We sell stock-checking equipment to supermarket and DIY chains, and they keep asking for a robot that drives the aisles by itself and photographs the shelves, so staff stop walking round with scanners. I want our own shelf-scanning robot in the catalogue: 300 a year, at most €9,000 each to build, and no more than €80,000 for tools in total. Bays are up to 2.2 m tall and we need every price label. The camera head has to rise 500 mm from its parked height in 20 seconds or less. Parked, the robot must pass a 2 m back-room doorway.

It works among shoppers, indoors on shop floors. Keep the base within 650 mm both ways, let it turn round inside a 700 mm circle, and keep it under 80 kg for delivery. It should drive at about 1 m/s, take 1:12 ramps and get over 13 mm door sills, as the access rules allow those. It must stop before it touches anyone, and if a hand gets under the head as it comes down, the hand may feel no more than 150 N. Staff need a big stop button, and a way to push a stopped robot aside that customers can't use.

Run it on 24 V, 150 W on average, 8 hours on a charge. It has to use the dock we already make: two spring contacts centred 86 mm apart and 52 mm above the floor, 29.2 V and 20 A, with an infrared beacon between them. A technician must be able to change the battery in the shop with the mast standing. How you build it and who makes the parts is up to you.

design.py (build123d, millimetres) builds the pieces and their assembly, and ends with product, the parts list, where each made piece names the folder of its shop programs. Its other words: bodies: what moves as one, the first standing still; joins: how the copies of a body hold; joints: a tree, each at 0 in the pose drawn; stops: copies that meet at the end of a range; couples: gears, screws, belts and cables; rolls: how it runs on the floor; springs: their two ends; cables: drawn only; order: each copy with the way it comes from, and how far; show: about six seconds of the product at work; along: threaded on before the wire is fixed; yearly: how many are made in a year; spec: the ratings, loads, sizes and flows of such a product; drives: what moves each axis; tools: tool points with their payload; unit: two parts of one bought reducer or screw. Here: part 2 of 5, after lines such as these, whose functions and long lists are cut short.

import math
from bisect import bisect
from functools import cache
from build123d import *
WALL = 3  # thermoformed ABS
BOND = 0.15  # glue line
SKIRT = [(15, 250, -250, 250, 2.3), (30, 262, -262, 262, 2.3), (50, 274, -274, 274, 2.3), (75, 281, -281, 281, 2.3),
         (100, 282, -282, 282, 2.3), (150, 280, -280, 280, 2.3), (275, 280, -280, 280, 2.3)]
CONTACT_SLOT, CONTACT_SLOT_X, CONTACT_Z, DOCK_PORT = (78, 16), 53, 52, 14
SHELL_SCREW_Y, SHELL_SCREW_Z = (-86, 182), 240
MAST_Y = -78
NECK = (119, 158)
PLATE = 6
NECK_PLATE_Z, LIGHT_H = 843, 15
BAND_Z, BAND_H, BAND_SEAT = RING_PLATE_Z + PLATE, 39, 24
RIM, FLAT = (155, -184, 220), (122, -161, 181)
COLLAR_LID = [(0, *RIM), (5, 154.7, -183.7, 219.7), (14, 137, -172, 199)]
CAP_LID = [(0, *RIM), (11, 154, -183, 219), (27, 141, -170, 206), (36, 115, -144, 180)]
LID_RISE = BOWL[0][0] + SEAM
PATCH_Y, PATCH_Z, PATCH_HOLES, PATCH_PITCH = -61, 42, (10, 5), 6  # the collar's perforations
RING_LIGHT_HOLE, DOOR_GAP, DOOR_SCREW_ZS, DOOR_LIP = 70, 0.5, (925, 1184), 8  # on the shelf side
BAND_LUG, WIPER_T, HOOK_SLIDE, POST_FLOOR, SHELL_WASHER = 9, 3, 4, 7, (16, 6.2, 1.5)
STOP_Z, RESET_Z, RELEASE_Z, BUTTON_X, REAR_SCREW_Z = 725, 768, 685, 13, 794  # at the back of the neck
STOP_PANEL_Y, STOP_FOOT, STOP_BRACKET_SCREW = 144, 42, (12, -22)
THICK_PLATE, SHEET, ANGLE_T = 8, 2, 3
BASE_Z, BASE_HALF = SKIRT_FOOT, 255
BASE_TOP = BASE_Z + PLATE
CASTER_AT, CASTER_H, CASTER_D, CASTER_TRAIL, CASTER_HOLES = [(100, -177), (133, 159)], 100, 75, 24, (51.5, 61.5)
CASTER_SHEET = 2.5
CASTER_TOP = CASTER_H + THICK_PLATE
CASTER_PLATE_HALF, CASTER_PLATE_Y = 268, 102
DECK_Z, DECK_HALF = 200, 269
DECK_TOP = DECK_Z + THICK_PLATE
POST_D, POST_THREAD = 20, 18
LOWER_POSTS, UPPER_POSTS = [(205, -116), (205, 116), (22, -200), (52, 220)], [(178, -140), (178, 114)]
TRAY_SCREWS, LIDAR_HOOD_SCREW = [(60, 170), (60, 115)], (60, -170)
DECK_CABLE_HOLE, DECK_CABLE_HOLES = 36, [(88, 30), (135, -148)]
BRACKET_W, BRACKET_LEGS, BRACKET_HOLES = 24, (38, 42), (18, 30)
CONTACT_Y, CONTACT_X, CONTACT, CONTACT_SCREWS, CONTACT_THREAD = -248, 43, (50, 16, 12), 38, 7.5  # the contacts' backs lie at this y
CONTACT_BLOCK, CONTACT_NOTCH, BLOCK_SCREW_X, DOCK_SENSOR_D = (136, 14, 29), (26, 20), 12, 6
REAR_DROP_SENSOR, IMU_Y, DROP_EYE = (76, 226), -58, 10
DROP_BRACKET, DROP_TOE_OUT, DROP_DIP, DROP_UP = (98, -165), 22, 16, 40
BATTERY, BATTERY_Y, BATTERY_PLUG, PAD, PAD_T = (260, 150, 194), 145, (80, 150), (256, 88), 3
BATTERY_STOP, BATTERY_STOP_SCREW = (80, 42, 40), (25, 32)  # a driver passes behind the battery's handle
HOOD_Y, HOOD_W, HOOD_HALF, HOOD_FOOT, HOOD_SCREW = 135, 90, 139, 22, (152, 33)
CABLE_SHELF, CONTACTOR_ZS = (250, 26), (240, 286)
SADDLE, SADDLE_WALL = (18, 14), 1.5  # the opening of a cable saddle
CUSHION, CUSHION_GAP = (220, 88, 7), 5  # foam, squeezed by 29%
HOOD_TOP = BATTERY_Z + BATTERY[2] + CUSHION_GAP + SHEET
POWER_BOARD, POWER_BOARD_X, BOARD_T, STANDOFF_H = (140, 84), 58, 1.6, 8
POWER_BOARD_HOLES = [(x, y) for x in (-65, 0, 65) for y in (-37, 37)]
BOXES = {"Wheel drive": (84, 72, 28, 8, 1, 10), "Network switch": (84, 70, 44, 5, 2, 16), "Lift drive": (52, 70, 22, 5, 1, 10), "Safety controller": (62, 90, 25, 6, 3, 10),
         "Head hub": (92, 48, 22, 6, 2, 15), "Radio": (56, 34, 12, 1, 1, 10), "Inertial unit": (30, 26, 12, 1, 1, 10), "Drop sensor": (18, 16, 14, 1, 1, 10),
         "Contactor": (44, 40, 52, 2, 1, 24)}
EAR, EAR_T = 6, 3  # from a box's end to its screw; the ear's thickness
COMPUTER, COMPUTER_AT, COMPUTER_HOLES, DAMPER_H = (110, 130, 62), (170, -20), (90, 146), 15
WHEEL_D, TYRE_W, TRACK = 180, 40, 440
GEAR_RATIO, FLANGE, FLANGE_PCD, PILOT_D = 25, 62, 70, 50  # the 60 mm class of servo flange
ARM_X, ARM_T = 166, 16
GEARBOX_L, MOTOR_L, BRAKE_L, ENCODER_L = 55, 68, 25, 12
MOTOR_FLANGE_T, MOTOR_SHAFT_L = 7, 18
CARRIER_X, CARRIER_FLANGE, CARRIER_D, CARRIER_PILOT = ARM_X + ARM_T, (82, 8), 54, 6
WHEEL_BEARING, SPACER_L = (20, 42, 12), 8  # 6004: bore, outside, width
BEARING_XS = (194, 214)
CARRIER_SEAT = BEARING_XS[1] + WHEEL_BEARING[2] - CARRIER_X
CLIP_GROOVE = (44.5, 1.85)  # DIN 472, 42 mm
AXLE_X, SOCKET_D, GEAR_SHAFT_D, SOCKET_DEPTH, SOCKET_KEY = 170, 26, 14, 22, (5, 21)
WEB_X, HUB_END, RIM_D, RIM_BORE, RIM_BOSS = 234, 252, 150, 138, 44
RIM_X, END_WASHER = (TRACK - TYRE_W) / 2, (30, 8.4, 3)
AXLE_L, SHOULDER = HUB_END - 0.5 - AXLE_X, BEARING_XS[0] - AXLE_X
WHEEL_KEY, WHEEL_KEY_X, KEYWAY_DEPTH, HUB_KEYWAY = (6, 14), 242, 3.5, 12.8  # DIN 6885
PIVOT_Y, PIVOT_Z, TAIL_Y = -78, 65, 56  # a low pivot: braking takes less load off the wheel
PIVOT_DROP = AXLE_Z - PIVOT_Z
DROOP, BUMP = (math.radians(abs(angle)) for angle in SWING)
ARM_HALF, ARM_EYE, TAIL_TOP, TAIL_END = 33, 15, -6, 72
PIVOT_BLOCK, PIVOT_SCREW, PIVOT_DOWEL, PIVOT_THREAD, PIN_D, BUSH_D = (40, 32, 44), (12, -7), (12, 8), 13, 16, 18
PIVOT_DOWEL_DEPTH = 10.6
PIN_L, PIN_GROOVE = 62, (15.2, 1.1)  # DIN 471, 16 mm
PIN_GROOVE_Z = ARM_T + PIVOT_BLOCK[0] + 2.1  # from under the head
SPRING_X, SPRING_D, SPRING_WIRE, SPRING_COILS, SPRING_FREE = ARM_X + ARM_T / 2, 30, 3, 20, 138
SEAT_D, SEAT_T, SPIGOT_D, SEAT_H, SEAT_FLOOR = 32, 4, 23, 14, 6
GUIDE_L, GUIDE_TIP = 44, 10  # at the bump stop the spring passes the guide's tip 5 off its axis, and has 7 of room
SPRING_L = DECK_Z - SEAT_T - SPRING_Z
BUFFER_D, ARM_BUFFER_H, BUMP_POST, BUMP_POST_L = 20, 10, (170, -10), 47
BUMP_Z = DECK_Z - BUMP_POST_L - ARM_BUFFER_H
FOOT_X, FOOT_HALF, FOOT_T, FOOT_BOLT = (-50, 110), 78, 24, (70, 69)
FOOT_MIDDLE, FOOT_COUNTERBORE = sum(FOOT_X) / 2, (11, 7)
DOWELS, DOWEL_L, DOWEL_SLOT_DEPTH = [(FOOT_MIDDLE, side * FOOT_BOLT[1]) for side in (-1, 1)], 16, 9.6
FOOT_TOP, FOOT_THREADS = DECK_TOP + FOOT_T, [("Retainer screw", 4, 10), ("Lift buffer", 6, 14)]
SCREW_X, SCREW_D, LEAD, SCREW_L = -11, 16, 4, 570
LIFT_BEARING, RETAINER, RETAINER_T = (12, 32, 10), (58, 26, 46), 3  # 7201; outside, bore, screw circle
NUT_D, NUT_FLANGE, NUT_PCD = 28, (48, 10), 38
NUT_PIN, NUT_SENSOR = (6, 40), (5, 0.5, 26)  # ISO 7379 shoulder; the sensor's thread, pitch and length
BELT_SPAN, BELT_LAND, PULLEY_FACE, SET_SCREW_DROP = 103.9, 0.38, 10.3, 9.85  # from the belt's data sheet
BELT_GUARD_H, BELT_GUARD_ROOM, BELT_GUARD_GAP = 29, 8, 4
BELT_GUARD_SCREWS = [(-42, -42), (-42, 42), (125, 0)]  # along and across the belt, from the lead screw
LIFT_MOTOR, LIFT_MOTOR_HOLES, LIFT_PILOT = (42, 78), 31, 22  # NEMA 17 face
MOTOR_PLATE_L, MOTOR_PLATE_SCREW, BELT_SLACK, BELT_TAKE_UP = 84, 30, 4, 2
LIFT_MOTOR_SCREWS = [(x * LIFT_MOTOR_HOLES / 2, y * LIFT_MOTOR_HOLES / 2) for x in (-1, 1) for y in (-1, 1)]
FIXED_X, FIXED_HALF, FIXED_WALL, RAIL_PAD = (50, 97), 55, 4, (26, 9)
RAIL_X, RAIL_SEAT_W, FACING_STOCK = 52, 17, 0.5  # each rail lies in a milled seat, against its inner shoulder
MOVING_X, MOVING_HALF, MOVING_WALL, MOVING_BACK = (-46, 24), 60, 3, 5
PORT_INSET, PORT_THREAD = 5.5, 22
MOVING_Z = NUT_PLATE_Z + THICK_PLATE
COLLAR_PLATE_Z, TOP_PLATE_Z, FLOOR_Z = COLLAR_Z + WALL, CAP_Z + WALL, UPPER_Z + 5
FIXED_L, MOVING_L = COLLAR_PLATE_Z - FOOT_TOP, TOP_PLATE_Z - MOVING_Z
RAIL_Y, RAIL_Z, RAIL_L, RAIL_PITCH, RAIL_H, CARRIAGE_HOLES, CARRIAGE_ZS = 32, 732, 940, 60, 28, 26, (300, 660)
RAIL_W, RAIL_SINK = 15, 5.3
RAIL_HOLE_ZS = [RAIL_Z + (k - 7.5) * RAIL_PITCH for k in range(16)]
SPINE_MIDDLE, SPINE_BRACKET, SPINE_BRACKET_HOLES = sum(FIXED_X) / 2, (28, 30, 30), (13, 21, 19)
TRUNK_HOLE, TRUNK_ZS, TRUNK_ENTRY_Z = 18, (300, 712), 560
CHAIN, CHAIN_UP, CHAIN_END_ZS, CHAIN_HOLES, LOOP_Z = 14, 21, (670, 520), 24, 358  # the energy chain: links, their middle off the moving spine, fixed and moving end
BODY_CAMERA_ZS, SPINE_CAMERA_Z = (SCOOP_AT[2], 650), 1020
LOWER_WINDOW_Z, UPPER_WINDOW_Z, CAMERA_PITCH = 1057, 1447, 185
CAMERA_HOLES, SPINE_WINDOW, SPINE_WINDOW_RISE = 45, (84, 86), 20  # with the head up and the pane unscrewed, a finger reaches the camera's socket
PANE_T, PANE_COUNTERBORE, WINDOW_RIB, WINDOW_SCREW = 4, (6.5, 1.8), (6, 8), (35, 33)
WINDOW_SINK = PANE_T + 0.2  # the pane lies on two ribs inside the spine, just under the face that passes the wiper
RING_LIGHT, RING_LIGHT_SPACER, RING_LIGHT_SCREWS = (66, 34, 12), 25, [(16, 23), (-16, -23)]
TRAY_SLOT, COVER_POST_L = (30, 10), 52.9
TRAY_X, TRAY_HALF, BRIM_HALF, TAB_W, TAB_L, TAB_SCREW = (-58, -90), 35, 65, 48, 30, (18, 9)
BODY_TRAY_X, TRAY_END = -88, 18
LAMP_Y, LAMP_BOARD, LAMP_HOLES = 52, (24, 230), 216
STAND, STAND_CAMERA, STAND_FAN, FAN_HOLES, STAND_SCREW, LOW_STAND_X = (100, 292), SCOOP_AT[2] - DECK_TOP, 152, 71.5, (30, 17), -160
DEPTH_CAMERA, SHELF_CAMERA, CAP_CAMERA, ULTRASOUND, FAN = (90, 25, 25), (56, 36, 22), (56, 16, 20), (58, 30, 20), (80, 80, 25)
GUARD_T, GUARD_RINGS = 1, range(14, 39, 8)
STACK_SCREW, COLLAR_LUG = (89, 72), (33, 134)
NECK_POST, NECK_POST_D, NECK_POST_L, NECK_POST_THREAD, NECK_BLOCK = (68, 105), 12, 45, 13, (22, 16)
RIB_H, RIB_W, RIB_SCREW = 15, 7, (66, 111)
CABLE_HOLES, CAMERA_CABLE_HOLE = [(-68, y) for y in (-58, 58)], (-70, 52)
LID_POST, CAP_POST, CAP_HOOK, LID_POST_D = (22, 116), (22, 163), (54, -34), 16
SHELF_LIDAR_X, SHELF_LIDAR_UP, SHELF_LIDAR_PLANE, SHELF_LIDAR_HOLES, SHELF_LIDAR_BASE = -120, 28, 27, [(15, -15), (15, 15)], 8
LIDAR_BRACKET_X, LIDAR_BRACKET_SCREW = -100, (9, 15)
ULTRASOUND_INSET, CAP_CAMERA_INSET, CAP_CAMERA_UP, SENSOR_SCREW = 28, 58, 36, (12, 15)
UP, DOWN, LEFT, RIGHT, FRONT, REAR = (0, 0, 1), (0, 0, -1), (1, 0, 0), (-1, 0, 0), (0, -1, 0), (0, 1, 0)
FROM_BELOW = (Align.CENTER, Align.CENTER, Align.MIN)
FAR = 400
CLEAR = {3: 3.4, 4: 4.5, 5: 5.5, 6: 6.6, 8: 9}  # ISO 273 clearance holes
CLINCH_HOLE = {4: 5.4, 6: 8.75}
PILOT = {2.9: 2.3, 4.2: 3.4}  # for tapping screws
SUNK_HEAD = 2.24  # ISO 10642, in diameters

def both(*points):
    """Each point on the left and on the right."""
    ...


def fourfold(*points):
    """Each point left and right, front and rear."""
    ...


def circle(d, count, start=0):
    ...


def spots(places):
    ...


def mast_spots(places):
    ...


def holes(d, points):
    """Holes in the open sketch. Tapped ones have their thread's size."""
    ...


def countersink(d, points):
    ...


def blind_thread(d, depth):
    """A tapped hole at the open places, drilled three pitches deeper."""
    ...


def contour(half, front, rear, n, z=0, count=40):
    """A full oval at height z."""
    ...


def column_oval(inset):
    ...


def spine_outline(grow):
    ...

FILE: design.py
def make_spine_wiper():
    with BuildPart() as wiper:
        with BuildSketch():
            add(spine_outline(14))
            add(spine_outline(0.2), mode=Mode.SUBTRACT)
        extrude(amount=WIPER_T)
    return wiper.part


def lid_post(lid):
    """A post from a plate to the lid over it, with room for the glue."""
    height = LID_RISE + lid[-1][0] - 2 * WALL - PLATE - BOND
    with BuildPart(mode=Mode.PRIVATE) as post:
        Cylinder(LID_POST_D / 2, height, align=FROM_BELOW)
        chamfer(post.edges().filter_by(GeomType.CIRCLE), 0.5)
    return post.part


def make_collar_post():
    with BuildPart() as post:
        add(lid_post(COLLAR_LID))
        Cylinder(CLEAR[4] / 2, FAR, mode=Mode.SUBTRACT)
        with Locations((0, 0, POST_FLOOR)):
            Cylinder(4.5, FAR, align=FROM_BELOW, mode=Mode.SUBTRACT)
    return post.part


def make_cap_post():
    with BuildPart() as post:
        add(lid_post(CAP_LID))
        Cylinder(PILOT[4.2] / 2, 15, align=FROM_BELOW, mode=Mode.SUBTRACT)
    return post.part


def make_cap_hook():  # its toe slides under the top plate
    with BuildPart() as hook:
        add(lid_post(CAP_LID))
        with BuildSketch(Plane.YZ):
            Polygon((3, 1), (-3, 1), (-3, -PLATE - 0.2), (-2.5 - HOOK_SLIDE, -PLATE - 0.4), (-2.5 - HOOK_SLIDE, -PLATE - 4), (3, -PLATE - 4), align=None)
        extrude(amount=4, both=True)
    return hook.part


# ---------------------------------------------------------------- plates
def make_base_plate():
    with BuildPart() as plate:
        with BuildSketch():
            add(contour(BASE_HALF, -BASE_HALF, BASE_HALF, SKIRT[0][4]))
            holes(2 * CASTER_TRAIL + CASTER_D + 9, both(*CASTER_AT))
            with Locations(*both((TRACK / 2 + 25, 0))):
                RectangleRounded(100, 174, 10, mode=Mode.SUBTRACT)
                RectangleRounded(132, 56, 6, mode=Mode.SUBTRACT)  # the carrier's flange dips in here
            fillet([v for v in vertices() if math.hypot(v.X, v.Y) > 250], 3)
            holes(CLEAR[6], both(*LOWER_POSTS) + PIVOT_SCREW_SPOTS)
            holes(4, spots(PLACES["Block screw"]))
            holes(6, SPRING_SPOTS + spots(PLACES["Pivot dowel"]))
            holes(DROP_EYE, both(REAR_DROP_SENSOR))
            holes(3, spots(ears("Drop sensor")[4:] + ears("Inertial unit")))
            holes(CLEAR[3], spots(PLACES["Rear lidar screw"]))
        extrude(amount=PLATE)
    return plate.part


def caster_plate(way, *tapped):
    """The front (-1) or rear (1) one; tapped names the M4 screws of what stands on it."""
    own = lambda points: [(x, y) for x, y in points if way * y > 0]
    with BuildPart() as plate:
        with BuildSketch():
            add(contour(CASTER_PLATE_HALF, -CASTER_PLATE_HALF, CASTER_PLATE_HALF, SKIRT[0][4]))
            with Locations((0, way * (CASTER_PLATE_Y + FAR / 2))):
                Rectangle(460, FAR, mode=Mode.INTERSECT)
            fillet(vertices(), 8)
            holes(6, own(spots(PLACES["Caster screw"])))
            holes(CLEAR[6], own(both(*UPPER_POSTS)))
            holes(4, [spot for name in tapped for spot in spots(PLACES[name])])
        extrude(amount=THICK_PLATE)
        countersink(6, [(x, y, THICK_PLATE) for x, y in own(both(*LOWER_POSTS))])
    return plate.part


def make_front_caster_plate():
    return caster_plate(-1, "Lidar hood screw", "Drop bracket screw")


def make_rear_caster_plate():
    return caster_plate(1, "Battery tray screw", "Battery stop screw")


def make_deck():
    with BuildPart() as deck:
        with BuildSketch():
            add(contour(DECK_HALF, -DECK_HALF, DECK_HALF, SKIRT[0][4]))
            with Locations((0, BATTERY_Y - BATTERY[1] / 2 - 6)):
                Rectangle(BATTERY[0] + 10, FAR, align=(Align.CENTER, Align.MIN), mode=Mode.SUBTRACT)
            fillet(vertices(), 5)
            holes(44, [(SCREW_X, MAST_Y)])
            holes(30, [(SCREW_X, MAST_Y + BELT_SPAN)])
            holes(DECK_CABLE_HOLE, both(*DECK_CABLE_HOLES))
            holes(8, spots(PLACES["Foot bolt"]))
            holes(6, spots(PLACES["Dowel"] + PLACES["Motor plate screw"]))
            holes(CLEAR[4], spots(PLACES["Tray screw"][:2]))
            holes(4, spots(PLACES["Bracket screw"] + PLACES["Stand screw"][:6] + PLACES["Hood screw"] + PLACES["Damper"] + PLACES["Belt guard screw"] + ears("Network switch")))
        extrude(amount=THICK_PLATE)
        countersink(6, [(x, y, THICK_PLATE) for x, y in both(*UPPER_POSTS, BUMP_POST) + SPRING_SPOTS])
        countersink(4, [(x, y, THICK_PLATE) for x, y in spots(PLACES["Lidar screw"])])
    return deck.part


def neck_blank():
    """The two black plates at the neck have this outline, with room for both spines, the energy chain and the cables."""
    with BuildSketch(mode=Mode.PRIVATE) as blank:
        Ellipse(*NECK)
        with BuildSketch(mode=Mode.SUBTRACT):
            with Locations((sum(MOVING_X) / 2, 0)):
                Rectangle(80, 2 * MOVING_HALF + 8)
            with Locations((FIXED_X[1] + 1.5, 0)):
                Rectangle(80, 2 * FIXED_HALF + 3, align=(Align.MAX, Align.CENTER))
            with Locations((SCREW_X, 50)):
                Rectangle(44, 98)
            fillet(vertices(), 2)
        holes(TRUNK_HOLE, CABLE_HOLES)
    return blank.sketch


def make_neck_plate():
    with BuildPart() as plate:
        with BuildSketch():
            add(neck_blank())
            holes(CLEAR[6], mast_spots(PLACES["Neck plate screw"] + PLACES["Stop bracket screw"]))
            holes(CLEAR[4], mast_spots(PLACES["Tray screw"][2:4] + PLACES["Neck screw"] + PLACES["Neck post screw"]))
            holes(4, fourfold(STACK_SCREW))
        extrude(amount=PLATE)
    return plate.part


def make_ring_plate():
    with BuildPart() as plate:
        with BuildSketch():
            add(neck_blank())
            holes(CLEAR[4], fourfold(STACK_SCREW) + TAB_SPOTS)
            holes(4, mast_spots(PLACES["Stand screw"][6:]))
        extrude(amount=PLATE)
    return plate.part


def bowl_blank():
    """The plates in collar and cap lie on the bowl's floor."""
    with BuildSketch(mode=Mode.PRIVATE) as blank:
        with Locations((0, (FLAT[1] + FLAT[2]) / 2)):
            Ellipse(FLAT[0] - 3, (FLAT[2] - FLAT[1]) / 2 - 3)
        holes(CLEAR[4], fourfold(RIB_SCREW) + TAB_SPOTS)
        holes(4, mast_spots(PLACES["Lidar bracket screw"][:2]))
    return blank.sketch


def make_collar_plate():
    with BuildPart() as plate:
        with BuildSketch():
            add(bowl_blank())
            add(spine_outline(3), mode=Mode.SUBTRACT)
            holes(TRUNK_HOLE, [(SPINE_MIDDLE, 0)])
            holes(4, fourfold(LID_POST) + mast_spots(PLACES["Sensor bracket screw"][:4]))
        extrude(amount=PLATE)
        countersink(6, [(x, y, PLATE) for x, y in FIXED_PORTS])
    return plate.part


def make_top_plate():
    with BuildPart() as plate:
        with BuildSketch():
            add(bowl_blank())
            holes(DECK_CABLE_HOLE, [(SCREW_X, 20)])
            holes(TRUNK_HOLE, [CAMERA_CABLE_HOLE])
            holes(CLEAR[4], both(CAP_POST))
            holes(4, mast_spots(PLACES["Sensor bracket screw"][4:]))
            holes(3, mast_spots(ears("Head hub") + ears("Radio")))
            with Locations(*both((CAP_HOOK[0], CAP_HOOK[1] - 3.4))):
                Rectangle(9, 7.5 + HOOK_SLIDE, align=(Align.CENTER, Align.MIN), mode=Mode.SUBTRACT)
        extrude(amount=PLATE)
        countersink(6, [(x, y, PLATE) for x, y in MOVING_PORTS])
    return plate.part


def make_floor_plate():
    with BuildPart() as plate:
        with BuildSketch():
            add(column_oval(WALL + 0.5))
            add(spine_outline(0.6), mode=Mode.SUBTRACT)
            holes(CLEAR[4], fourfold(RIB_SCREW) + TAB_SPOTS)
        extrude(amount=PLATE)
    return plate.part


def make_nut_plate():
    """Closes the moving spine, and rests on the nut's flange. Its front ear meets the top buffer; its rear ear passes the proximity sensors at 2 mm."""
    with BuildPart() as plate:
        with BuildSketch():
            left, right, edge, ear = MOVING_X[1] - 0.5, MOVING_X[0] - 2, MOVING_HALF + 2, RAIL_X + 3
            Polygon((right, -edge), (-10, -edge), (20, -edge - 21), (SPINE_MIDDLE + 10, -edge - 21), (SPINE_MIDDLE + 10, -edge), (left + 12, -edge), (left, -edge + 12),
                    (left, edge - 12), (left + 7, edge - 5), (ear, edge - 5), (ear, edge + 7), (8, edge + 7), (0, edge), (right, edge), align=None)
            fillet(vertices(), 3)
            holes(NUT_D + 0.5, [(SCREW_X, 0)])
            holes(NUT_PIN[0] + 0.3, mast_spots(PLACES["Nut pin"]))
            holes(NUT_SENSOR[0], mast_spots(PLACES["Nut sensor with thread lock"]))
            holes(CLEAR[6], MOVING_PORTS)
        extrude(amount=THICK_PLATE)
    return plate.part


def make_motor_plate():
    """The lift motor slides on this plate: toward the screw to take the belt, and away from it to tension it."""
    with BuildPart() as plate:
        with BuildSketch():
            RectangleRounded(MOTOR_PLATE_L, LIFT_MOTOR[0], 4)
            holes(LIFT_PILOT + 0.4, [(0, 0)])
            with Locations(*both((MOTOR_PLATE_SCREW, (BELT_SLACK - BELT_TAKE_UP) / 2))):
                SlotCenterToCenter(BELT_SLACK + BELT_TAKE_UP, CLEAR[6], rotation=90, mode=Mode.SUBTRACT)
        extrude(amount=PLATE)
        countersink(3, [(x, y, PLATE) for x, y in LIFT_MOTOR_SCREWS])
    return plate.part


def make_belt_guard():
    """A cup under the deck that keeps leads and fingers from belt and pulleys."""
    with BuildPart() as guard:
        with BuildSketch():
            add(belt_outline(BELT_GUARD_ROOM + SHEET))
        extrude(amount=BELT_GUARD_H - BELT_GUARD_GAP)
        with BuildSketch():
            with Locations(*BELT_GUARD_SCREWS):
                Circle(5.2)
            holes(CLEAR[4], BELT_GUARD_SCREWS)
        extrude(amount=BELT_GUARD_H)
        with BuildSketch(Plane.XY.offset(SHEET)):
            add(belt_outline(BELT_GUARD_ROOM))
        extrude(amount=BELT_GUARD_H, mode=Mode.SUBTRACT)
    return guard.part


def make_bearing_retainer():
    with BuildPart() as ring:
        with BuildSketch():
            Circle(RETAINER[0] / 2)
            holes(RETAINER[1], [(0, 0)])
            holes(CLEAR[4], circle(RETAINER[2], 4, 45))
        extrude(amount=RETAINER_T)
    return ring.part


def make_battery_pad():
    with BuildPart() as pad:
        with BuildSketch():
            RectangleRounded(*PAD, 6)
            holes(12, [(x, y - BATTERY_Y) for x, y in both(*TRAY_SCREWS)])
        extrude(amount=PAD_T)
    return pad.part


def make_battery_cushion():
    with BuildPart() as cushion:
        with BuildSketch():
            RectangleRounded(*CUSHION[:2], 6)
            holes(12, [(x, y - HOOD_Y) for x, y in spots(ears("Wheel drive")) if abs(x) < CUSHION[0] / 2])
        extrude(amount=CUSHION[2])
    return cushion.part


def make_spine_window():
    """The screws' heads bear on flat seats, as a cone would craze the acrylic."""
    with BuildPart() as pane:
        with BuildSketch():
            RectangleRounded(SPINE_WINDOW[0] - 0.6, SPINE_WINDOW[1] - 0.6, 5.7)
        extrude(amount=PANE_T)
        with Locations(*[(x, y, PANE_T) for x, y in fourfold(WINDOW_SCREW)]):
            CounterBoreHole(CLEAR[3] / 2, PANE_COUNTERBORE[0] / 2, PANE_COUNTERBORE[1])
    return pane.part


def make_power_board():
    with BuildPart() as board:
        with BuildSketch():
            RectangleRounded(*POWER_BOARD, 2)
            holes(3.2, POWER_BOARD_HOLES)
        extrude(amount=BOARD_T)
    return board.part


def make_lamp_board():
    with BuildPart() as board:
        with BuildSketch():
            RectangleRounded(*LAMP_BOARD, 2)
            holes(3.2, [(0, k * LAMP_HOLES / 2) for k in (-1, 0, 1)])
        extrude(amount=BOARD_T)
    return board.part


# ---------------------------------------------------------------- bent sheet
def strip(points, t=SHEET):
    """The section of a bent strip: its metal lies to the right of the points, and its bends have an inner radius of t."""
    near = [Vector(p) for p in points]
    rights = [(b - a).normalized().cross(Vector(UP)) for a, b in zip(near, near[1:])]
    pairs = list(zip([rights[0], *rights], [*rights, rights[-1]]))
    far = [p + (a + b) * (t / (1 + a.dot(b))) for p, (a, b) in zip(near, pairs)]
    with BuildSketch(mode=Mode.PRIVATE) as section:
        Polygon(*near, *reversed(far), align=None)
        for p, q, (a, b) in list(zip(near, far, pairs))[1:-1]:
            inner, outer = (p, q) if a.cross(b).Z > 0 else (q, p)
            fillet(section.vertices().sort_by_distance(inner)[0], t)
            fillet(section.vertices().sort_by_distance(outer)[0], 2 * t)
    return section.sketch


def pierce(plane, d, points, depth=10):
    """Holes through the wall that lies at a plane."""
    with Locations(*[plane * Pos(*p) for p in points]):
        Cylinder(d / 2, depth, mode=Mode.SUBTRACT)


def make_cover_bracket():
    with BuildPart() as bracket:
        with BuildSketch(Plane.YZ):
            add(strip([(BRACKET_LEGS[0], 0), (0, 0), (0, BRACKET_LEGS[1])], ANGLE_T))
        extrude(amount=BRACKET_W / 2, both=True)
        pierce(Plane.XY, CLEAR[4], [(0, y) for y in BRACKET_HOLES])
        pierce(Plane.XZ, CLINCH_HOLE[6], [(0, SHELL_SCREW_Z - DECK_TOP)])
    return bracket.part


def make_spine_bracket():
    """Two carry the neck plate; the third is the top stop of the lift, and bears the motor's peak force."""
    width, foot, shelf = SPINE_BRACKET
    pitch, foot_hole, shelf_hole = SPINE_BRACKET_HOLES
    with BuildPart() as bracket:
        with BuildSketch(Plane.YZ):
            add(strip([(foot, 0), (0, 0), (0, shelf)], PLATE))
        extrude(amount=width / 2, both=True)
        pierce(Plane.XY, CLEAR[4], both((pitch / 2, foot_hole)), 3 * PLATE)
        pierce(Plane.XZ, 6, [(0, shelf_hole)], 3 * PLATE)
    return bracket.part


def make_stop_bracket():
    with BuildPart() as bracket:
        with BuildSketch(Plane.YZ):
            add(strip([(-STOP_FOOT, 0), (0, 0), (0, RELEASE_Z - 16 - NECK_PLATE_Z)], PLATE))
        extrude(amount=2 * BUTTON_X, both=True)
        pierce(Plane.XY, 6, both(STOP_BRACKET_SCREW), 3 * PLATE)
        pierce(Plane.XZ, 22.3, [(0, STOP_Z - NECK_PLATE_Z)], 3 * PLATE)
        pierce(Plane.XZ, 16.2, [*both((BUTTON_X, RESET_Z - NECK_PLATE_Z)), (0, RELEASE_Z - NECK_PLATE_Z)], 3 * PLATE)
        pierce(Plane.XZ, 6, [(0, REAR_SCREW_Z - NECK_PLATE_Z)], 3 * PLATE)
    return bracket.part


def sensor_bracket(turn, length, half, foot_screw, *cuts):
    """An angle whose leg leans out by turn from the floor; each cut is a diameter and its places on the leg."""
    lean = Plane((0, 0, 0), (1, 0, 0), (0, -math.sin(math.radians(turn)), -math.cos(math.radians(turn))))
    with BuildPart() as bracket:
        with BuildSketch(Plane.YZ):
            add(strip([(22, 0), (0, 0), (-length * math.cos(math.radians(turn)), length * math.sin(math.radians(turn)))]))
        extrude(amount=half, both=True)
        pierce(Plane.XY, CLEAR[4], both(foot_screw))
        for d, points in cuts:
            pierce(lean, d, points)
    return bracket.part


def make_ultrasound_bracket():
    return sensor_bracket(90, 46, 27, SENSOR_SCREW, (CLEAR[3], both((CAMERA_HOLES / 2, PATCH_Z - WALL - PLATE))))


def make_cap_camera_bracket():
    return sensor_bracket(45, CAP_CAMERA_UP + 8, 27, SENSOR_SCREW, (CLEAR[3], both((CAMERA_HOLES / 2, CAP_CAMERA_UP))))


def make_drop_bracket():
    return sensor_bracket(90 - DROP_DIP, DROP_UP + 10, 21, SENSOR_SCREW, (3, both((BOXES["Drop sensor"][0] / 2 + EAR, DROP_UP))), (DROP_EYE, [(0, DROP_UP)]))


def make_lidar_bracket():
    """Lays a shelf lidar on its side, so that it scans up and down while the robot drives along."""
    return sensor_bracket(90, SHELF_LIDAR_UP + 21, 16, LIDAR_BRACKET_SCREW, (3, [(LIDAR_BRACKET_X - SHELF_LIDAR_X - x, SHELF_LIDAR_UP + z) for x, z in SHELF_LIDAR_HOLES]))


def make_camera_stand():
    """Carries a camera, level or upright, and under it a fan or the speaker."""
    width, height = STAND
    with BuildPart() as stand:
        with BuildSketch(Plane.XY.offset(8)):
            add(strip([(width / 2, 16), (width / 2, 0), (-width / 2, 0), (-width / 2, 16)]))
        extrude(amount=height - 8)
        with BuildSketch(Plane.YZ):
            add(strip([(25, 0), (0, 0), (0, 20)]))
        extrude(amount=width / 2 - 8, both=True)
        pierce(Plane.XY, CLEAR[4], both(STAND_SCREW))
        pierce(Plane.XZ, CLEAR[3], [(x, STAND_CAMERA + z) for x, z in circle(CAMERA_HOLES, 4) + RING_LIGHT_SCREWS])
        pierce(Plane.XZ, 16, [(0, STAND_CAMERA)])
        pierce(Plane.XZ, 74, [(0, STAND_FAN)])
        pierce(Plane.XZ, PILOT[4.2], [(x, STAND_FAN + z) for x, z in fourfold((FAN_HOLES / 2, FAN_HOLES / 2))])
    return stand.part


def tray(section, web_x, way, length, camera_zs):
    """An upright tray with a tab at each end of its web; way is the side that the tabs point to."""
    tabs = [(web_x + way * TAB_L, 0), (web_x, 0), (web_x, length), (web_x + way * TAB_L, length)]
    with BuildPart() as part:
        with BuildSketch(Plane.XY.offset(TRAY_END)):
            add(strip(section))
        extrude(amount=length - 2 * TRAY_END)
        with BuildSketch(Plane.XZ):
            add(strip(tabs[::way]))
        extrude(amount=TAB_W / 2, both=True)
        for z in (0, length):
            pierce(Plane.XY.offset(z), CLINCH_HOLE[4], [(web_x + way * TAB_SCREW[0], side * TAB_SCREW[1]) for side in (-1, 1)])
        pierce(Plane.YZ.offset(web_x), CLEAR[3], both(*[(CAMERA_HOLES / 2, z) for z in camera_zs]))
    return part.part


def column_tray(length, window_z):
    web, brim = TRAY_X
    half = [(brim + SHEET, BRIM_HALF), (brim + SHEET, TRAY_HALF), (web, TRAY_HALF)]
    with BuildPart() as part:
        add(tray(half + [(x, -y) for x, y in reversed(half)], web, -1, length, [window_z + k * CAMERA_PITCH / 2 for k in (-1, 1)]))
        pierce(Plane.YZ.offset(brim), PILOT[2.9], both(*[(LAMP_Y, window_z + k * LAMP_HOLES / 2) for k in (-1, 0, 1)]))
        with BuildSketch(Plane.XZ):  # the cameras' leads leave through the sides
            with Locations(((web + brim) / 2, window_z)):
                SlotOverall(*TRAY_SLOT, rotation=90)
        extrude(amount=TRAY_HALF, both=True, mode=Mode.SUBTRACT)
    return part.part


def make_lower_tray():
    with BuildPart() as part:
        add(column_tray(COLLAR_PLATE_Z - BAND_Z, LOWER_WINDOW_Z - BAND_Z))
        pierce(Plane.YZ.offset(TRAY_X[0]), CLEAR[4], [(0, z - BAND_Z) for z in DOOR_SCREW_ZS])
    return part.part


def make_upper_tray():
    return column_tray(TOP_PLATE_Z - FLOOR_Z - PLATE, UPPER_WINDOW_Z - FLOOR_Z - PLATE)


def make_body_tray():
    section = [(BODY_TRAY_X + 24, -TRAY_HALF), (BODY_TRAY_X, -TRAY_HALF), (BODY_TRAY_X, TRAY_HALF), (BODY_TRAY_X + 24, TRAY_HALF)]
    camera_z = BODY_CAMERA_ZS[1] - DECK_TOP
    with BuildPart() as part:
        add(tray(section, BODY_TRAY_X, 1, NECK_PLATE_Z - DECK_TOP, [camera_z]))
        pierce(Plane.YZ.offset(BODY_TRAY_X), CLEAR[3], [(-y, camera_z + z) for y, z in RING_LIGHT_SCREWS])
    return part.part


def make_battery_tray():
    """Open at the rear, where the battery slides out."""
    across, along = BATTERY[0] / 2 + 1 + SHEET, BATTERY[1] / 2 + 1 + SHEET
    with BuildPart() as pan:
        with BuildSketch(Plane.XZ):
            add(strip([(across, 28), (across, 0), (-across, 0), (-across, 28)]))
        extrude(amount=along - 6, both=True)
        with BuildSketch(Plane.YZ):
            add(strip([(0, 0), (-along, 0), (-along, 28)]))
        extrude(amount=across - 6, both=True)
        pierce(Plane.XY, CLEAR[4], [(x, y - BATTERY_Y) for x, y in both(*TRAY_SCREWS)])
    return pan.part


def make_battery_stop():
    width, foot, height = BATTERY_STOP
    with BuildPart() as stop:
        with BuildSketch(Plane.YZ):
            add(strip([(foot, 0), (0, 0), (0, height)], ANGLE_T))
        extrude(amount=width / 2, both=True)
        pierce(Plane.XY, CLEAR[4], both(BATTERY_STOP_SCREW))
    return stop.part


def make_electronics_tray():
    """A bridge that holds the battery down and carries the power board, the wheel drive, both contactors and, on a shelf, the harness."""
    height = HOOD_TOP - DECK_TOP
    half = [(-HOOD_HALF - HOOD_FOOT, SHEET), (-HOOD_HALF, SHEET), (-HOOD_HALF, height)]
    with BuildPart() as bridge:
        with BuildSketch(Plane.XZ):
            add(strip(half + [(-x, z) for x, z in reversed(half)]))
        extrude(amount=HOOD_W / 2, both=True)
        with Locations((0, -HOOD_W / 2, height)):
            Box(*CABLE_SHELF, SHEET, align=(Align.CENTER, Align.MAX, Align.MAX))
        pierce(Plane.YZ.offset(HOOD_HALF), 3, [(p.position.Y - HOOD_Y, p.position.Z - DECK_TOP) for p in ears("Contactor")])
        pierce(Plane.XY, CLEAR[4], fourfold(HOOD_SCREW))
        pierce(Plane.XY.offset(height), 4.2, [(POWER_BOARD_X + x, y) for x, y in POWER_BOARD_HOLES])
        pierce(Plane.XY.offset(height), CLINCH_HOLE[4], [(x, y - HOOD_Y) for x, y in spots(ears("Wheel drive"))])
    return bridge.part


# ---------------------------------------------------------------- turned and milled pieces
def turned(points):
    """A solid of revolution about z, from its half section as radius and height."""
    with BuildPart(mode=Mode.PRIVATE) as part:
        with BuildSketch(Plane.XZ):
            Polygon(*points, align=None)
        revolve(axis=Axis.Z)
    return part.part


def post(length):
    with BuildPart() as part:
        Cylinder(POST_D / 2, length, align=FROM_BELOW)
        chamfer(part.edges().filter_by(GeomType.CIRCLE), 0.5)
        for end in (Plane.XY.offset(length), Plane.YX):
            with Locations(end):
                blind_thread(6, POST_THREAD)
    return part.part


def make_lower_post():
    return post(CASTER_H - BASE_TOP)


def make_upper_post():
    return post(DECK_Z - CASTER_TOP)


def make_bump_post():
    """Hangs under the deck, with the rubber stop that ends the arm's way up."""
    return post(BUMP_POST_L)


def make_neck_post():
    """Hangs under the neck plate; a side shell is screwed to its end."""
    radius = NECK_POST_D / 2
    with BuildPart() as part:
        add(turned([(0, 0), (radius - 0.5, 0), (radius, 0.5), (radius, NECK_POST_L - 0.5), (radius - 0.5, NECK_POST_L), (0, NECK_POST_L)]))
        with Locations(Plane.YX):
            blind_thread(4, NECK_POST_THREAD)
        with Locations((0, 0, NECK_POST_L)):
            blind_thread(6, POST_THREAD)
    return part.part


def make_cover_post():
    """Stands on the lower tray; the lower right cover is screwed to its end."""
    with BuildPart() as part:
        Cylinder(NECK_POST_D / 2, COVER_POST_L, align=FROM_BELOW)
        chamfer(part.edges().filter_by(GeomType.CIRCLE), 0.5)
        for end in (Plane.XY.offset(COVER_POST_L), Plane.YX):
            with Locations(end):
                blind_thread(4, NECK_POST_THREAD)
    return part.part


def make_neck_peg():
    """Hangs under the neck plate, and guides the front of a side shell."""
    radius, shoulder, end = NECK_POST_D / 2, NECK_POST_L - 2, NECK_POST_L + NECK_BLOCK[1]
    with BuildPart() as part:
        add(turned([(0, 0), (radius - 0.5, 0), (radius, 0.5), (radius, shoulder), (3, shoulder), (3, end - 0.5), (2.5, end), (0, end)]))
        with Locations(Plane.YX):
            blind_thread(4, NECK_POST_THREAD)
    return part.part


def make_wheel_carrier():
    flange_d, flange_t = CARRIER_FLANGE
    bore, end = WHEEL_BEARING[1] / 2, CARRIER_SEAT + 3
    with BuildPart() as carrier:
        add(turned([(bore + 0.5, -CARRIER_PILOT), (PILOT_D / 2 - 0.52, -CARRIER_PILOT), (PILOT_D / 2 - 0.02, 0.5 - CARRIER_PILOT), (PILOT_D / 2 - 0.02, 0), (flange_d / 2, 0),
                    (flange_d / 2, flange_t), (CARRIER_D / 2, flange_t), (CARRIER_D / 2, end - 1), (CARRIER_D / 2 - 1, end), (bore - 3, end), (bore - 3, CARRIER_SEAT),
                    (bore, CARRIER_SEAT), (bore, 0.5 - CARRIER_PILOT)]))
        with Locations((0, 0, BEARING_XS[0] - CARRIER_X - CLIP_GROOVE[1])):
            Cylinder(CLIP_GROOVE[0] / 2, CLIP_GROOVE[1], align=FROM_BELOW, mode=Mode.SUBTRACT)
        pierce(Plane.XY, CLEAR[5], circle(FLANGE_PCD, 4, 45), 20)
    return carrier.part


def socket_keyway():
    """The slot for the gearbox's key, open at the axle's end."""
    return SlotOverall(2 * SOCKET_KEY[1], SOCKET_KEY[0], rotation=90, mode=Mode.PRIVATE)


def wheel_keyway():
    return Pos(0, WHEEL_KEY_X - AXLE_X) * SlotOverall(WHEEL_KEY[1], WHEEL_KEY[0], rotation=90, mode=Mode.PRIVATE)


def make_axle():
    journal = WHEEL_BEARING[0] / 2
    with BuildPart() as axle:
        add(turned([(GEAR_SHAFT_D / 2 + 0.5, 0), (SOCKET_D / 2 - 0.5, 0), (SOCKET_D / 2, 0.5), (SOCKET_D / 2, SHOULDER), (journal, SHOULDER), (journal, AXLE_L - 0.8),
                    (journal - 0.8, AXLE_L), (0, AXLE_L), (0, SOCKET_DEPTH), (GEAR_SHAFT_D / 2, SOCKET_DEPTH), (GEAR_SHAFT_D / 2, 0.5)]))
        with Locations((0, 0, AXLE_L)):
            blind_thread(8, 20)
        with BuildSketch(Plane.YZ):
            add(socket_keyway())
        extrude(amount=SOCKET_D, mode=Mode.SUBTRACT)
        with BuildSketch(Plane.YZ.offset(journal - KEYWAY_DEPTH)):
            add(wheel_keyway())
        extrude(amount=10, mode=Mode.SUBTRACT)
    return axle.part


def make_bearing_spacer():
    with BuildPart() as spacer:
        Cylinder(SOCKET_D / 2, SPACER_L, align=FROM_BELOW)
        Hole(WHEEL_BEARING[0] / 2 + 0.1)
    return spacer.part

def make_wheel_rim():
    web, end, bore = WEB_X - RIM_X, HUB_END - RIM_X, WHEEL_BEARING[0] / 2 + 0.015
    with BuildPart() as rim:
        add(turned([(RIM_BORE / 2, 0), (RIM_D / 2, 0), (RIM_D / 2, TYRE_W - 1), (RIM_D / 2 - 1, TYRE_W), (RIM_BOSS / 2, TYRE_W), (RIM_BOSS / 2, end - 1), (RIM_BOSS / 2 - 1, end),
                    (bore, end), (bore, web + 0.5), (bore + 0.5, web), (RIM_BORE / 2, web)]))
        with BuildSketch():
            Rectangle(HUB_KEYWAY, WHEEL_KEY[0], align=(Align.MIN, Align.CENTER))
        extrude(amount=end, mode=Mode.SUBTRACT)
    return rim.part


def arm_outline():
    """Seen from the robot's left, about the axle. The tail's underside lies level on its buffer at full droop, and the back under its buffer at full bump."""
    def underside(y):
        return (BASE_TOP + ARM_BUFFER_H - PIVOT_Z + (y - PIVOT_Y) * math.sin(DROOP)) / math.cos(DROOP) - PIVOT_DROP

    def back(y):
        return (BUMP_Z - PIVOT_Z - (y - PIVOT_Y) * math.sin(BUMP)) / math.cos(BUMP) - PIVOT_DROP
    nose, low, high = PIVOT_Y - ARM_EYE, -PIVOT_DROP - ARM_EYE, ARM_EYE - PIVOT_DROP
    with BuildSketch(mode=Mode.PRIVATE) as outline:
        Polygon((nose, low), (PIVOT_Y + ARM_EYE, low), (-ARM_HALF, -ARM_HALF), (ARM_HALF - 2, -ARM_HALF), (42, underside(42)), (TAIL_END, underside(TAIL_END)), (TAIL_END, TAIL_TOP),
                (ARM_HALF + 1, TAIL_TOP), (ARM_HALF + 1, back(ARM_HALF + 1)), (-PILOT_D / 2, back(-PILOT_D / 2)), (PIVOT_Y - 4, high), (nose, high), align=None)
        fillet(outline.vertices(), 6)
    return outline.sketch


def make_swing_arm():
    with BuildPart() as arm:
        with BuildSketch():
            add(arm_outline())
            holes(PILOT_D, [(0, 0)])
            holes(PIN_D, [(PIVOT_Y, -PIVOT_DROP)])
            holes(CLEAR[5], circle(FLANGE_PCD, 4, 45))
        extrude(amount=ARM_T)
        chamfer([e for e in arm.edges().filter_by(GeomType.CIRCLE) if e.is_closed and e.radius > 7], 0.5)
        with Locations(Plane((TAIL_Y, TAIL_TOP, ARM_T / 2), z_dir=REAR)):
            blind_thread(5, 12)
    return arm.part


def pivot_dowel_slot():
    """The first dowel places the block; the second, in this slot, sets the wheel parallel to the other."""
    with BuildSketch(mode=Mode.PRIVATE) as slot:
        with Locations((-PIVOT_DOWEL[0], PIVOT_DOWEL[1])):
            SlotOverall(9, 6.02)
    return slot.sketch


def make_pivot_block():
    with BuildPart() as block:
        Box(*PIVOT_BLOCK, align=FROM_BELOW)
        pierce(Plane.YZ, BUSH_D, [(0, PIVOT_Z - BASE_TOP)], 2 * PIVOT_BLOCK[0])
        chamfer(block.edges().filter_by(GeomType.CIRCLE), 0.5)
        with Locations(*[Plane.YX * Pos(y, x) for x, y in both(PIVOT_SCREW)]):
            blind_thread(6, PIVOT_THREAD)
        with Locations(PIVOT_DOWEL):
            Cylinder(3, PIVOT_DOWEL_DEPTH, align=FROM_BELOW, mode=Mode.SUBTRACT)
            Cylinder(2.9, PIVOT_DOWEL_DEPTH + 1.5, align=FROM_BELOW, mode=Mode.SUBTRACT)
        extrude(pivot_dowel_slot(), amount=PIVOT_DOWEL_DEPTH, mode=Mode.SUBTRACT)
    return block.part


def make_pivot_pin():
    seat, journal, (groove_d, groove_w) = PIN_D / 2 + 0.02, PIN_D / 2 - 0.02, PIN_GROOVE
    with BuildPart() as pin:
        add(turned([(0, -2), (10, -2), (10, 0), (seat, 0), (seat, ARM_T - 1), (journal, ARM_T), (journal, PIN_L - 0.8), (journal - 0.8, PIN_L), (0, PIN_L)]))
        with BuildSketch(Plane.XY.offset(PIN_GROOVE_Z)):
            Circle(PIN_D)
            holes(groove_d, [(0, 0)])
        extrude(amount=groove_w, mode=Mode.SUBTRACT)
    return pin.part


def spigot_profile(length, lead_in):
    return [(0, 0), (SEAT_D / 2, 0), (SEAT_D / 2, SEAT_T), (SPIGOT_D / 2, SEAT_T), (SPIGOT_D / 2, length - lead_in), (SPIGOT_D / 2 - lead_in, length), (0, length)]


def make_spring_seat():
    with BuildPart() as seat:
        add(turned(spigot_profile(SEAT_H, 0.5)))
        with Locations((0, 0, SEAT_H)):
            CounterBoreHole(CLEAR[5] / 2, 5, SEAT_H - SEAT_FLOOR)
    return seat.part


def make_spring_guide():
    """Its nose tapers, as the spring's foot swings with the arm."""
    with BuildPart() as guide:
        add(turned(spigot_profile(SEAT_H, 0.5)[:-1] + [(GUIDE_TIP / 2, GUIDE_L), (0, GUIDE_L)]))
        with Locations(Plane.YX):
            blind_thread(6, POST_THREAD)
    return guide.part


def make_wheel_spring():
    with BuildPart() as spring:
        Cylinder(SPRING_D / 2, SPRING_L, align=FROM_BELOW)
        Hole(SPRING_D / 2 - SPRING_WIRE)
    return spring.part


def contact_outline():
    return RectangleRounded(*CONTACT[:2], 3, mode=Mode.PRIVATE)


def make_charge_contact():
    """A solid bar, tapped from behind for its two screws, the lead's lug and a thermistor, so that its face is plain."""
    with BuildPart() as contact:
        with BuildSketch():
            add(contact_outline())
        extrude(amount=-CONTACT[2])
        for d, points in CONTACT_THREADS.items():
            with Locations(*points):
                blind_thread(d, CONTACT_THREAD)
    return contact.part


def block_outline():
    """Seen from the front; lugs and thermistors reach the contacts through the two notches."""
    length, _, height = CONTACT_BLOCK
    with BuildSketch(mode=Mode.PRIVATE) as outline:
        Rectangle(length, height, align=(Align.CENTER, Align.MIN))
        with Locations(*both((CONTACT_X, height))):
            RectangleRounded(CONTACT_NOTCH[0], 2 * CONTACT_NOTCH[1], 4.5, mode=Mode.SUBTRACT)
    return outline.sketch


def make_contact_block():
    """Phenolic laminate, which keeps its strength to 120 C. It carries the contacts, but is no part of their electrical joint."""
    with BuildPart() as block:
        with BuildSketch(Plane.XZ):
            add(block_outline())
            holes(CLEAR[4], BLOCK_HOLES)
            holes(DOCK_SENSOR_D, [(0, CONTACT_Z - BASE_TOP)])
        extrude(amount=CONTACT_BLOCK[1] / 2, both=True)
        pierce(Plane.XY, CLEAR[4], both((BLOCK_SCREW_X, 0)), 3 * CONTACT_BLOCK[2])
    return block.part


def foot_outline():
    with BuildSketch(mode=Mode.PRIVATE) as outline:
        with Locations((FOOT_MIDDLE, 0)):
            RectangleRounded(FOOT_X[1] - FOOT_X[0], 2 * FOOT_HALF, 8)
    return outline.sketch


def dowel_slot():
    """The first dowel places the mast's foot; the second, in this slot, only clocks it."""
    with BuildSketch(mode=Mode.PRIVATE) as slot:
        with Locations(DOWELS[1]):
            SlotOverall(10, 6.02, rotation=90)
    return slot.sketch


def make_mast_foot():
    with BuildPart() as foot:
        with BuildSketch():
            add(foot_outline())
            holes(CLEAR[8], mast_spots(PLACES["Foot bolt"]))
            holes(6, DOWELS[:1])
            holes(RETAINER[1], [(SCREW_X, 0)])
        extrude(amount=FOOT_T)
        extrude(dowel_slot(), amount=DOWEL_SLOT_DEPTH, mode=Mode.SUBTRACT)
        with Locations((SCREW_X, 0, FOOT_T)):
            Hole(LIFT_BEARING[1] / 2, 2 * LIFT_BEARING[2])
            Cone(LIFT_BEARING[1] / 2, LIFT_BEARING[1] / 2 + 0.5, 0.5, align=(Align.CENTER, Align.CENTER, Align.MAX), mode=Mode.SUBTRACT)
        for name, d, depth in FOOT_THREADS:
            with Locations(*[(x, y, FOOT_T) for x, y in mast_spots(PLACES[name]) if x < FOOT_MIDDLE]):
                blind_thread(d, depth)
        with Locations(*[Plane.YX * Pos(y, x) for x, y in FIXED_PORTS]):
            CounterBoreHole(CLEAR[6] / 2, FOOT_COUNTERBORE[0] / 2, FOOT_COUNTERBORE[1])
    return foot.part


def spine_section(span, half, wall, ports, thick):
    """A hollow aluminium profile with an open screw port in each corner; thick gives x, y and size of each pad."""
    with BuildSketch(mode=Mode.PRIVATE) as section:
        with Locations((sum(span) / 2, 0)):
            RectangleRounded(span[1] - span[0], 2 * half, 3)
            Rectangle(span[1] - span[0] - 2 * wall, 2 * (half - wall), mode=Mode.SUBTRACT)
        for x, y, size in thick:
            with Locations((x, y)):
                Rectangle(*size)
        with Locations(*ports):
            Rectangle(9.5, 9.5)
        holes(5, ports)
        for x, y in ports:
            with Locations(Location((x, y), math.degrees(math.atan2(-math.copysign(1, y), math.copysign(1, sum(span) / 2 - x))))):
                Rectangle(8, 2.4, align=(Align.MIN, Align.CENTER), mode=Mode.SUBTRACT)
    return section.sketch


def fixed_section():
    return spine_section(FIXED_X, FIXED_HALF, FIXED_WALL, FIXED_PORTS, [(FIXED_X[0] + RAIL_PAD[1] / 2, side * RAIL_Y, RAIL_PAD[::-1]) for side in (-1, 1)])


def rail_seats(run_out=0):
    """Seen from the moving spine, as y and z."""
    with BuildSketch(mode=Mode.PRIVATE) as seats:
        with Locations(*both((RAIL_Y + (RAIL_SEAT_W - RAIL_W) / 2, FIXED_L / 2))):
            Rectangle(RAIL_SEAT_W, FIXED_L + 2 * run_out)
    return seats.sketch


def moving_section():
    """As extruded, with stock on the face that takes the carriages."""
    span = (MOVING_X[0], MOVING_X[1] + FACING_STOCK)
    ribs = [(MOVING_X[0] + MOVING_WALL + WINDOW_RIB[0] / 2, side * WINDOW_SCREW[0], WINDOW_RIB) for side in (-1, 1)]
    return spine_section(span, MOVING_HALF, MOVING_WALL, MOVING_PORTS, [(MOVING_X[1] - MOVING_BACK / 2, 0, (MOVING_BACK, 2 * MOVING_HALF - 12)), *ribs])


def wall_holes(places, z):
    """Places on the robot as places on a spine that starts at z."""
    return [Pos(0, -MAST_Y, -z) * place for place in places]


def make_fixed_spine():
    with BuildPart() as spine:
        with BuildSketch():
            add(fixed_section())
        extrude(amount=FIXED_L)
        with BuildSketch(Plane.YZ.offset(FIXED_X[0])):
            add(rail_seats())
        extrude(amount=RAIL_X - FIXED_X[0], mode=Mode.SUBTRACT)
        for z in (0, FIXED_L):
            pierce(Plane.XY.offset(z), 6, FIXED_PORTS, 2 * PORT_THREAD)
        pierce(Plane.YZ.offset(FIXED_X[0]), 4, both(*[(RAIL_Y, z - FOOT_TOP) for z in RAIL_HOLE_ZS]), 20)
        with Locations(*wall_holes(PLACES["Spine bracket screw"] + ears("Lift drive") + ears("Safety controller"), FOOT_TOP)):
            Hole(2, 12)
        pierce(Plane.XZ.offset(-FIXED_HALF), 3, [(x, z - FOOT_TOP) for x, z in FIXED_SPINE_M3])
        with Locations(*wall_holes(SPINE_GROMMETS, FOOT_TOP)):
            Cylinder(TRUNK_HOLE / 2, 2 * FIXED_WALL + 1, mode=Mode.SUBTRACT)
    return spine.part


def spine_window():
    return Pos(0, SPINE_CAMERA_Z + SPINE_WINDOW_RISE - MOVING_Z) * RectangleRounded(*SPINE_WINDOW, 6, mode=Mode.PRIVATE)


def make_moving_spine():
    screws = [(p.position.Y, p.position.Z) for p in wall_holes(PLACES["Carriage screw"], MOVING_Z)]
    with BuildPart() as spine:
        with BuildSketch():
            add(moving_section())
        extrude(amount=MOVING_L)
        split(bisect_by=Plane.YZ.offset(MOVING_X[1]), keep=Keep.BOTTOM)
        for z in (0, MOVING_L):
            pierce(Plane.XY.offset(z), 6, MOVING_PORTS, 2 * PORT_THREAD)
        pierce(Plane.YZ.offset(MOVING_X[1]), CLEAR[4], screws, 12)
        pierce(Plane.YZ.offset(MOVING_X[0]), 8.5, screws, 8)  # the driver's way in
        with BuildSketch(Plane.YZ.offset(MOVING_X[0])):
            add(spine_window())
        extrude(amount=WINDOW_SINK, mode=Mode.SUBTRACT)
        with Locations(*wall_holes(PLACES["Spine window screw"], MOVING_Z)):
            Hole(1.5, 2 * WINDOW_RIB[0])
        with Locations(*[Plane.YZ.offset(MOVING_X[1]) * Pos(*p) for p in both((CAMERA_HOLES / 2, SPINE_CAMERA_Z - MOVING_Z))]):
            CounterSinkHole(CLEAR[3] / 2, SUNK_HEAD * 3 / 2, MOVING_BACK + 1, 90)
        pierce(Plane.XZ.offset(-MOVING_HALF), TRUNK_HOLE, [(SCREW_X, TRUNK_ENTRY_Z - MOVING_Z)])
        pierce(Plane.XZ.offset(-MOVING_HALF), 3, [(SCREW_X + x, CHAIN_END_ZS[1] - MOVING_Z) for x, _ in CHAIN_SPOTS])
    return spine.part


# ---------------------------------------------------------------- bought parts, to their catalogue sizes
@cache
def screw(name):
    """A standard screw by its name, such as ISO4762 M4x12."""
    standard, size = name.split()
    d, length = map(float, size.lstrip("M").split("x"))
    button = {3: 5.7, 4: 7.6, 6: 10.5, 8: 14}.get(d, 0) / 2
    head = {"ISO4762": [(d / 2, 0), (0.75 * d + 0.5, 0), (0.75 * d + 0.5, 0.9 * d), (0.65 * d + 0.5, d)],
            "ISO7380": [(d / 2, 0), (button, 0), (button, 0.1 * d), (0.8 * button, 0.36 * d), (0.45 * button, 0.55 * d)],
            "ISO10642": [(d / 2, (1 - SUNK_HEAD) * d / 2), (SUNK_HEAD * d / 2, 0)],
            "TAPPING": [(d / 2, 0), (0.95 * d, 0), (0.95 * d, 0.48 * d), (0.62 * d, 0.83 * d)]}[standard]
    top = head[-1][1]
    tip = [(0.1 * d, -length), (d / 2, 0.8 * d - length)] if standard == "TAPPING" else [(0.4 * d, -length), (d / 2, 0.1 * d - length)]
    with BuildPart() as part:
        add(turned([(0, -length), *tip, *head, (0, top)]))
        with BuildSketch(Plane.XY.offset(top)):
            RegularPolygon((0.39 if standard == "ISO4762" else 0.31) * d, 6, major_radius=False)
        extrude(amount=-0.35 * d, mode=Mode.SUBTRACT)
    return part.part


def ring(outside, bore, height):
    with BuildPart() as part:
        Cylinder(outside / 2, height, align=FROM_BELOW)
        Hole(bore / 2)
    return part.part


def bearing_ring(sizes, outer):
    bore, outside, width = sizes
    race = bore + 0.32 * (outside - bore)
    return ring(outside, race + 0.2, width) if outer else ring(race, bore, width)


def circlip(inside, outside, thickness, gap):
    with BuildPart() as clip:
        add(ring(outside, inside, thickness))
        Box(gap, outside, 3 * thickness, align=(Align.CENTER, Align.MAX, Align.CENTER), mode=Mode.SUBTRACT)
    return clip.part


def hex_nut(d, flats, height, z=0):
    with BuildPart() as nut:
        with BuildSketch(Plane.XY.offset(z)):
            RegularPolygon(flats / 2, 6, major_radius=False)
            holes(d, [(0, 0)])
        extrude(amount=height)
    return nut.part


def clinch_nut(d, outside, height):
    return turned([(d / 2, -0.9), (CLINCH_HOLE[d] / 2, -0.9), (CLINCH_HOLE[d] / 2, 0), (outside / 2, 0), (outside / 2, height), (d / 2, height)])


def make_dowel():
    return turned([(0, 0), (2.4, 0), (3, 0.6), (3, DOWEL_L - 0.6), (2.4, DOWEL_L), (0, DOWEL_L)])


def make_wheel_key():
    with BuildPart() as key:
        with BuildSketch():
            SlotOverall(WHEEL_KEY[1], WHEEL_KEY[0])
        extrude(amount=WHEEL_KEY[0])
    return key.part


def make_pivot_bush():
    return turned([(PIN_D / 2, -11), (BUSH_D / 2 - 0.2, -11), (BUSH_D / 2, -10.4), (BUSH_D / 2, 0), (12, 0), (12, 1), (PIN_D / 2, 1)])


def buffer(d, height, thread, stud):
    return turned([(0, -stud), (thread / 2, -stud), (thread / 2, 0), (d / 2, 0), (d / 2, height - 1), (d / 2 - 1, height), (0, height)])


def make_damper():
    with BuildPart() as damper:
        add(buffer(DAMPER_H, DAMPER_H, 4, THICK_PLATE))
        with Locations((0, 0, DAMPER_H)):
            Hole(2, 6)
    return damper.part


def grommet(bore, hole=TRUNK_HOLE):
    seat = hole / 2 + 0.2
    return turned([(bore / 2, 1), (hole / 2 + 2.5, 1), (hole / 2 + 2.5, 0), (seat, 0), (seat, -5), (hole / 2 - 0.5, -6), (bore / 2, -6)])


def make_cable_saddle():
    """Leads run through it along y."""
    width, height = (size + 2 * SADDLE_WALL for size in SADDLE)
    with BuildPart() as saddle:
        with BuildSketch(Plane.XZ):
            with Locations((0, height / 2)):
                RectangleRounded(width, height, 1 + SADDLE_WALL)
                RectangleRounded(*SADDLE, 1, mode=Mode.SUBTRACT)
        extrude(amount=3, both=True)
        Box(width, width, SADDLE_WALL, align=FROM_BELOW)
    return saddle.part


def make_chain_end():
    """The energy chain's end link, which also grips its leads; they run along y."""
    with BuildPart() as link:
        with BuildSketch():
            RectangleRounded(CHAIN_HOLES + 8, 20, 2)
            holes(3.2, CHAIN_SPOTS)
        extrude(amount=EAR_T)
        Box(CHAIN + 3, 20, CHAIN_UP + CHAIN / 2 + 1.5, align=FROM_BELOW)
        with Locations((0, 0, CHAIN_UP)):
            Box(CHAIN, 20, CHAIN, mode=Mode.SUBTRACT)
    return link.part


def make_fan_guard():
    with BuildPart() as guard:
        with BuildSketch():
            RectangleRounded(*FAN[:2], 4)
            for radius in reversed(GUARD_RINGS):
                Circle(radius, mode=Mode.SUBTRACT)
                Circle(radius - 6)
            for turn in (45, -45):
                Rectangle(FAN[0], 2.5, rotation=turn)
            holes(CLEAR[4], FAN_SPOTS)
        extrude(amount=GUARD_T)
    return guard.part


def make_tyre():
    with BuildPart() as tyre:
        add(ring(WHEEL_D, RIM_D + 0.1, TYRE_W))
        fillet([e for e in tyre.edges().filter_by(GeomType.CIRCLE) if e.radius > RIM_D / 2 + 1], 6)
    return tyre.part


def make_caster_top():
    with BuildPart() as plate:
        with BuildSketch():
            RectangleRounded(67, 77, 6)
            holes(CLEAR[6], fourfold((CASTER_HOLES[0] / 2, CASTER_HOLES[1] / 2)))
        extrude(amount=-CASTER_SHEET)
        add(turned([(0, -1), (18, -1), (23, -6.9), (5, -6.9), (5, -14.1), (7.4, -14.1), (4.8, -16.6), (0, -16.6)]))  # upper race and king pin
    return plate.part


def caster_axle():
    return Plane.YZ * Pos(CASTER_TRAIL, CASTER_D / 2 - CASTER_H)


def make_caster_fork():
    with BuildPart() as fork:
        with BuildSketch(Plane.XZ):
            with Locations((0, -11.5 - CASTER_H)):
                RectangleRounded(32 + 2 * CASTER_SHEET, 2 * CASTER_H, 6)
                RectangleRounded(32, 2 * (CASTER_H - CASTER_SHEET), 3.5, mode=Mode.SUBTRACT)
        extrude(amount=CASTER_D, both=True)
        with BuildSketch(Plane.YZ):
            Polygon((-25, -11.5), (-25, -20), (CASTER_TRAIL - 7, -73), (CASTER_TRAIL + 11, -73), (CASTER_TRAIL + 11, -58), (25, -11.5), align=None)
        extrude(amount=CASTER_D, both=True, mode=Mode.INTERSECT)
        add(turned([(0, -11.5), (25, -11.5), (23, -7), (0, -7)]))  # lower race
        Hole(5.05, 20)
        with Locations(caster_axle()):
            Cylinder(4, 40)
    return fork.part


def make_caster_wheel():
    with BuildPart() as wheel:
        with Locations(caster_axle()):
            Cylinder(CASTER_D / 2, 25)
        fillet(wheel.edges().filter_by(GeomType.CIRCLE), 4)
        with Locations(caster_axle()):
            Cylinder(9, 31.8)
            Cylinder(4.05, 40, mode=Mode.SUBTRACT)
    return wheel.part


def flatted(d, play=0):
    """The section of a motor's shaft, with its flat."""
    with BuildSketch(mode=Mode.PRIVATE) as section:
        Circle(d / 2 + play)
        with Locations((0, d / 2 - 0.5 + play)):
            Rectangle(d, d, align=(Align.CENTER, Align.MIN), mode=Mode.SUBTRACT)
    return section.sketch


def tap(plane, d, points, depth):
    """Tapped holes of a bought unit."""
    with Locations(*[plane * Pos(*p) for p in points]):
        Hole(d / 2, depth)


def make_gearbox_case():
    """Its origin is on the output flange."""
    with BuildPart() as case:
        with BuildSketch(Plane.XY.offset(-14), Plane.XY.offset(-GEARBOX_L)):
            RectangleRounded(FLANGE, FLANGE, 6)
        extrude(amount=14)
        add(turned([(0, -GEARBOX_L), (30, -GEARBOX_L), (30, 0), (PILOT_D / 2 - 0.01, 0), (PILOT_D / 2 - 0.01, 3), (0, 3)]))
        add(turned([(0, -GEARBOX_L), (PILOT_D / 2, -GEARBOX_L), (PILOT_D / 2, 3 - GEARBOX_L), (8, 3 - GEARBOX_L), (8, 5 - GEARBOX_L), (10.05, 5 - GEARBOX_L), (10.05, -40),
                    (24, -40), (24, -12), (8.55, -12), (8.55, 3), (0, 3)]), mode=Mode.SUBTRACT)
        tap(Plane.XY, 5, circle(FLANGE_PCD, 4, 45), 13)
        tap(Plane.YX.offset(GEARBOX_L), 4, circle(FLANGE_PCD, 4, 45), 11)
    return case.part


def make_gearbox_output():
    with BuildPart() as carrier:
        add(turned([(0, -28), (23, -28), (23, -12.1), (8.5, -12.1), (8.5, 3), (GEAR_SHAFT_D / 2, 3), (GEAR_SHAFT_D / 2, 24.5), (GEAR_SHAFT_D / 2 - 0.5, 25), (0, 25)]))
        with BuildSketch(Plane.XY.offset(-28)):  # the planets
            with PolarLocations(14.6, 3):
                Circle(9)
        extrude(amount=-8)
        with BuildSketch(Plane.YZ):
            with Locations((0, 16)):
                SlotOverall(16, SOCKET_KEY[0], rotation=90)
        extrude(amount=GEAR_SHAFT_D / 2 + 2)
    return carrier.part


def make_gearbox_sun():
    with BuildPart() as sun:
        add(turned([(0, 5.1 - GEARBOX_L), (10, 5.1 - GEARBOX_L), (10, -36.5), (5, -36.5), (5, -28.1), (0, -28.1)]))
        with BuildSketch(Plane.XY.offset(-GEARBOX_L)):
            add(flatted(8))
        extrude(amount=MOTOR_SHAFT_L + 0.5, mode=Mode.SUBTRACT)
    return sun.part
